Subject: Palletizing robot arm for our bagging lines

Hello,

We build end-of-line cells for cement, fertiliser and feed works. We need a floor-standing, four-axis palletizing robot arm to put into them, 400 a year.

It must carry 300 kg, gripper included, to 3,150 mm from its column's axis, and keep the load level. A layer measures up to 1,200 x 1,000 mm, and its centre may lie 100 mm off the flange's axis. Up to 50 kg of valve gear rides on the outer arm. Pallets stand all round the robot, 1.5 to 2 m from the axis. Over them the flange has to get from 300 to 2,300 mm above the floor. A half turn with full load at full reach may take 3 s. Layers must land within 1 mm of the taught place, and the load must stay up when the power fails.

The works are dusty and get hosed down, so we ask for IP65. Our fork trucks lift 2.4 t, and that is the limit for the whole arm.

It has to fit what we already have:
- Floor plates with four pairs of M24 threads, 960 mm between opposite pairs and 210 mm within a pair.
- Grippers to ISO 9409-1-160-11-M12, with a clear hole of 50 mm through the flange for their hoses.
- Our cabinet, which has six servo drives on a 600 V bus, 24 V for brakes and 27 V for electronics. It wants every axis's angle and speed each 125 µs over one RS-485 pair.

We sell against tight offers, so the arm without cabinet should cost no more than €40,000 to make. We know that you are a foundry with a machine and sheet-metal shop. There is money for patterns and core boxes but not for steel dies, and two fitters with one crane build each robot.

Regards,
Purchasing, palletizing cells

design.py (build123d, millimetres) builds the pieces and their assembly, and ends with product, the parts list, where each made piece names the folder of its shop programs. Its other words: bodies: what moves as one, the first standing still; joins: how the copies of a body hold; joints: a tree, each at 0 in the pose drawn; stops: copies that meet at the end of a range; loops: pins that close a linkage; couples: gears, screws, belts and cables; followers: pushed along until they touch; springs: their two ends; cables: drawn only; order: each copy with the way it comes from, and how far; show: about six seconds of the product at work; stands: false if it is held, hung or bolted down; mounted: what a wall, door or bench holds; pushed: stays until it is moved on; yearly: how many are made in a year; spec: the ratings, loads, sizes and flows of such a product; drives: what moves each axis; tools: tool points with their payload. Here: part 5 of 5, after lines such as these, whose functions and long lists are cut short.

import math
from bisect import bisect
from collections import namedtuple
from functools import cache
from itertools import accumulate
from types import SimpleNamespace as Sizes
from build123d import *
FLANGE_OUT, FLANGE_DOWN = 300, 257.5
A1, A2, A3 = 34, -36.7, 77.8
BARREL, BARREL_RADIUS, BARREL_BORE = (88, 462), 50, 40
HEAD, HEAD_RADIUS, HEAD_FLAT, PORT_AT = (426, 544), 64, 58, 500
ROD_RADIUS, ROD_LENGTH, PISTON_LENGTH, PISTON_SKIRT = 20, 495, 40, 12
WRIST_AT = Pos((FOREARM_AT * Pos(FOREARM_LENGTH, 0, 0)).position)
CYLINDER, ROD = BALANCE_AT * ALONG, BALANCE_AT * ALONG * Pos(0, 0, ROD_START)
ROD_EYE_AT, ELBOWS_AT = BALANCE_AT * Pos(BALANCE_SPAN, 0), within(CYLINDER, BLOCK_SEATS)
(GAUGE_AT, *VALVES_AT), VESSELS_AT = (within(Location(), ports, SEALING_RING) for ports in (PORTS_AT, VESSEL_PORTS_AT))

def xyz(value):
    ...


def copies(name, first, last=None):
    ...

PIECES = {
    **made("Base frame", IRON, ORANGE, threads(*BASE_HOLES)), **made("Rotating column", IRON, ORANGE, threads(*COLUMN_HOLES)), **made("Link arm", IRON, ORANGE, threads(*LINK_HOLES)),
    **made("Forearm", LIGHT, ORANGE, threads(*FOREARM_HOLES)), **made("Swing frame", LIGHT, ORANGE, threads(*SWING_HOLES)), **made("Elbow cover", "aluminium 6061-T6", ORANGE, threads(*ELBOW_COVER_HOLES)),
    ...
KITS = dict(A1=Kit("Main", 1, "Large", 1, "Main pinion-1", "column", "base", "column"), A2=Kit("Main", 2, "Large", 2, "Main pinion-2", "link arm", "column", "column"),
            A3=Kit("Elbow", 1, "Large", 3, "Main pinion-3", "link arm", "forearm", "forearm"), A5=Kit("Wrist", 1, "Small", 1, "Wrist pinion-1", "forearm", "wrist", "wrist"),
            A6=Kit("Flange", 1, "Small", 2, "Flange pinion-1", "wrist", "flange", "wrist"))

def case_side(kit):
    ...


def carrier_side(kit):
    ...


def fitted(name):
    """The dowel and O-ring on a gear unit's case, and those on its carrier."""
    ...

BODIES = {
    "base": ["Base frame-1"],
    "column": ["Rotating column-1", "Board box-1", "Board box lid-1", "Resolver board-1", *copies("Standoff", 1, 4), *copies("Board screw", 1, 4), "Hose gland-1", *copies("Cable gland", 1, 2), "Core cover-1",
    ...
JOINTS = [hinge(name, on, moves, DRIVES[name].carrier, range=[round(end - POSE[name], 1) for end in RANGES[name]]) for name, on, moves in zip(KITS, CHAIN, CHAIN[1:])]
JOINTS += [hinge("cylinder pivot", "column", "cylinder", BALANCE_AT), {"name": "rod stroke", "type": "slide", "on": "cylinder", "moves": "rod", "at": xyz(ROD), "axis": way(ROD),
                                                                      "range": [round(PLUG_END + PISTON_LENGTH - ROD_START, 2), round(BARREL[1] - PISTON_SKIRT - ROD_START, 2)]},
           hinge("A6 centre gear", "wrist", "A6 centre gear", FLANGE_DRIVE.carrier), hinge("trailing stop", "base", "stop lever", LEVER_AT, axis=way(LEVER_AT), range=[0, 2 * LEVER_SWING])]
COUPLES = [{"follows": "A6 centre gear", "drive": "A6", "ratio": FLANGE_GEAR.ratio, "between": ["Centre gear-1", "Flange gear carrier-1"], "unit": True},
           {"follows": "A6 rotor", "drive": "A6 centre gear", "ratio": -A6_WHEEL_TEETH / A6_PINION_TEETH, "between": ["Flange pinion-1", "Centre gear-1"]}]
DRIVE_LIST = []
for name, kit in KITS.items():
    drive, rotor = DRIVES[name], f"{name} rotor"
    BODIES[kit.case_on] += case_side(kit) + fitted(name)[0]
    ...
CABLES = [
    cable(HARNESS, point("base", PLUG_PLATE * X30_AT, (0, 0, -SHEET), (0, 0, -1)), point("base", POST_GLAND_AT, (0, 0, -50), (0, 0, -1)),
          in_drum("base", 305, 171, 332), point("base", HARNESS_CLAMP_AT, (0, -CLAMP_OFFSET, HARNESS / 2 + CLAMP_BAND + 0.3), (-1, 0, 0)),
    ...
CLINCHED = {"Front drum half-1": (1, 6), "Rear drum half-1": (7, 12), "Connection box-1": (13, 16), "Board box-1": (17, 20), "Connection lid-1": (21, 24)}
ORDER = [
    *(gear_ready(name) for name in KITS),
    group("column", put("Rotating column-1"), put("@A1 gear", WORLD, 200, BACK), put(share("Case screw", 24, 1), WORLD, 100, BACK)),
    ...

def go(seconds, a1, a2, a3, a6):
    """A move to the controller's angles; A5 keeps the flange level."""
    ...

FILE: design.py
product = {
    "name": "Palletizing robot",
    "yearly": 400,
    "pieces": PIECES,
    "bodies": BODIES,
    "joins": [[f"Standoff-{k}", "Board box-1", "press"] for k in range(1, 5)]
    + [[nut, sheet, "press"] for sheet, numbers in CLINCHED.items() for nut in copies("Clinch nut", *numbers)]
    + [["Connection gasket-1", "Connection lid-1", "glue"], ["Board box gasket-1", "Board box lid-1", "glue"], ["Hose seal-1", "Hose gland-1", "press"]]
    + [[fitted(name)[k][0], side(kit)[0], "press"] for name, kit in KITS.items() for k, side in enumerate((case_side, carrier_side))]
    + [[f"Pivot bearing outer ring-{k}", eye, "press"] for k, eye in enumerate(("Cylinder eye-1", "Rod eye-1"), 1)]
    + [[seal, casting, "press"] for seal, casting in (("Main input seal-1", "Rotating column-1"), ("Main input seal-2", "Rotating column-1"), ("Main input seal-3", "Forearm-1"),
                                                      ("Wrist input seal-1", "Swing frame-1"), ("Tube seal-1", "Swing frame-1"))],
    "joints": JOINTS,
    "stops": [{"joint": "rod stroke", "at": end, "between": ["Piston-1", stop]} for end, stop in zip(JOINTS[6]["range"], ("Cylinder bottom-1", "Cylinder head-1"))]
    + [{"joint": "trailing stop", "at": end, "between": ["Stop lever-1", buffer]} for end, buffer in zip(JOINTS[8]["range"], copies("Buffer", 5, 6))],
    "followers": [{"joint": "trailing stop", "between": ["Stop lever-1", "Rotating column-1"], "pushed": True}],
    "loops": [{"between": ["rod", "link arm"], "at": xyz(ROD_EYE_AT), "axis": [0, 1, 0]}],
    "couples": COUPLES,
    "springs": [{"copy": "Bellows-1", "from": ["cylinder", xyz(CYLINDER * Pos(0, 0, HEAD[1]))], "to": ["rod", xyz(ROD * Pos(0, 0, ROD_LENGTH))]}],
    "drives": DRIVE_LIST,
    "tools": [{"on": "Tool flange-1", "at": xyz(WRIST_AT * Pos(FLANGE_OUT, 0, -FLANGE_DOWN)), "payload_kg": 300}],
    "cables": CABLES,
    "order": ORDER,
    "show": [go(1.0, A1, -15, 85, 0), go(1.2, A1, -85, 80, 0), go(1.5, -60, -100, 105, 90), go(1.0, -60, -45, 110, 180), go(0.8, -60, -80, 85, 120), go(1.5, A1, A2, A3, 0)],
    "stands": False,
    "mounted": ["Base frame-1", *copies("Anchor bolt", 1, 8)],
    "spec": {"grams": 2150000, "ip": 65, "mates": [["Tool flange-1", "PCD 160"]], "loads": [{"in": "Cylinder barrel-1", "bar": 195}],
             # The counterbalance's oil is shut in, and flows to and fro between the cylinder and each accumulator.
             "flows": [{"of": "oil", "bar": 195, "in": xyz(CYLINDER * Pos(0, (ROD_RADIUS + BARREL_BORE) / 2, HEAD[0])), "out": xyz(vessel), "bore": 8} for vessel in VESSELS_AT]},
}
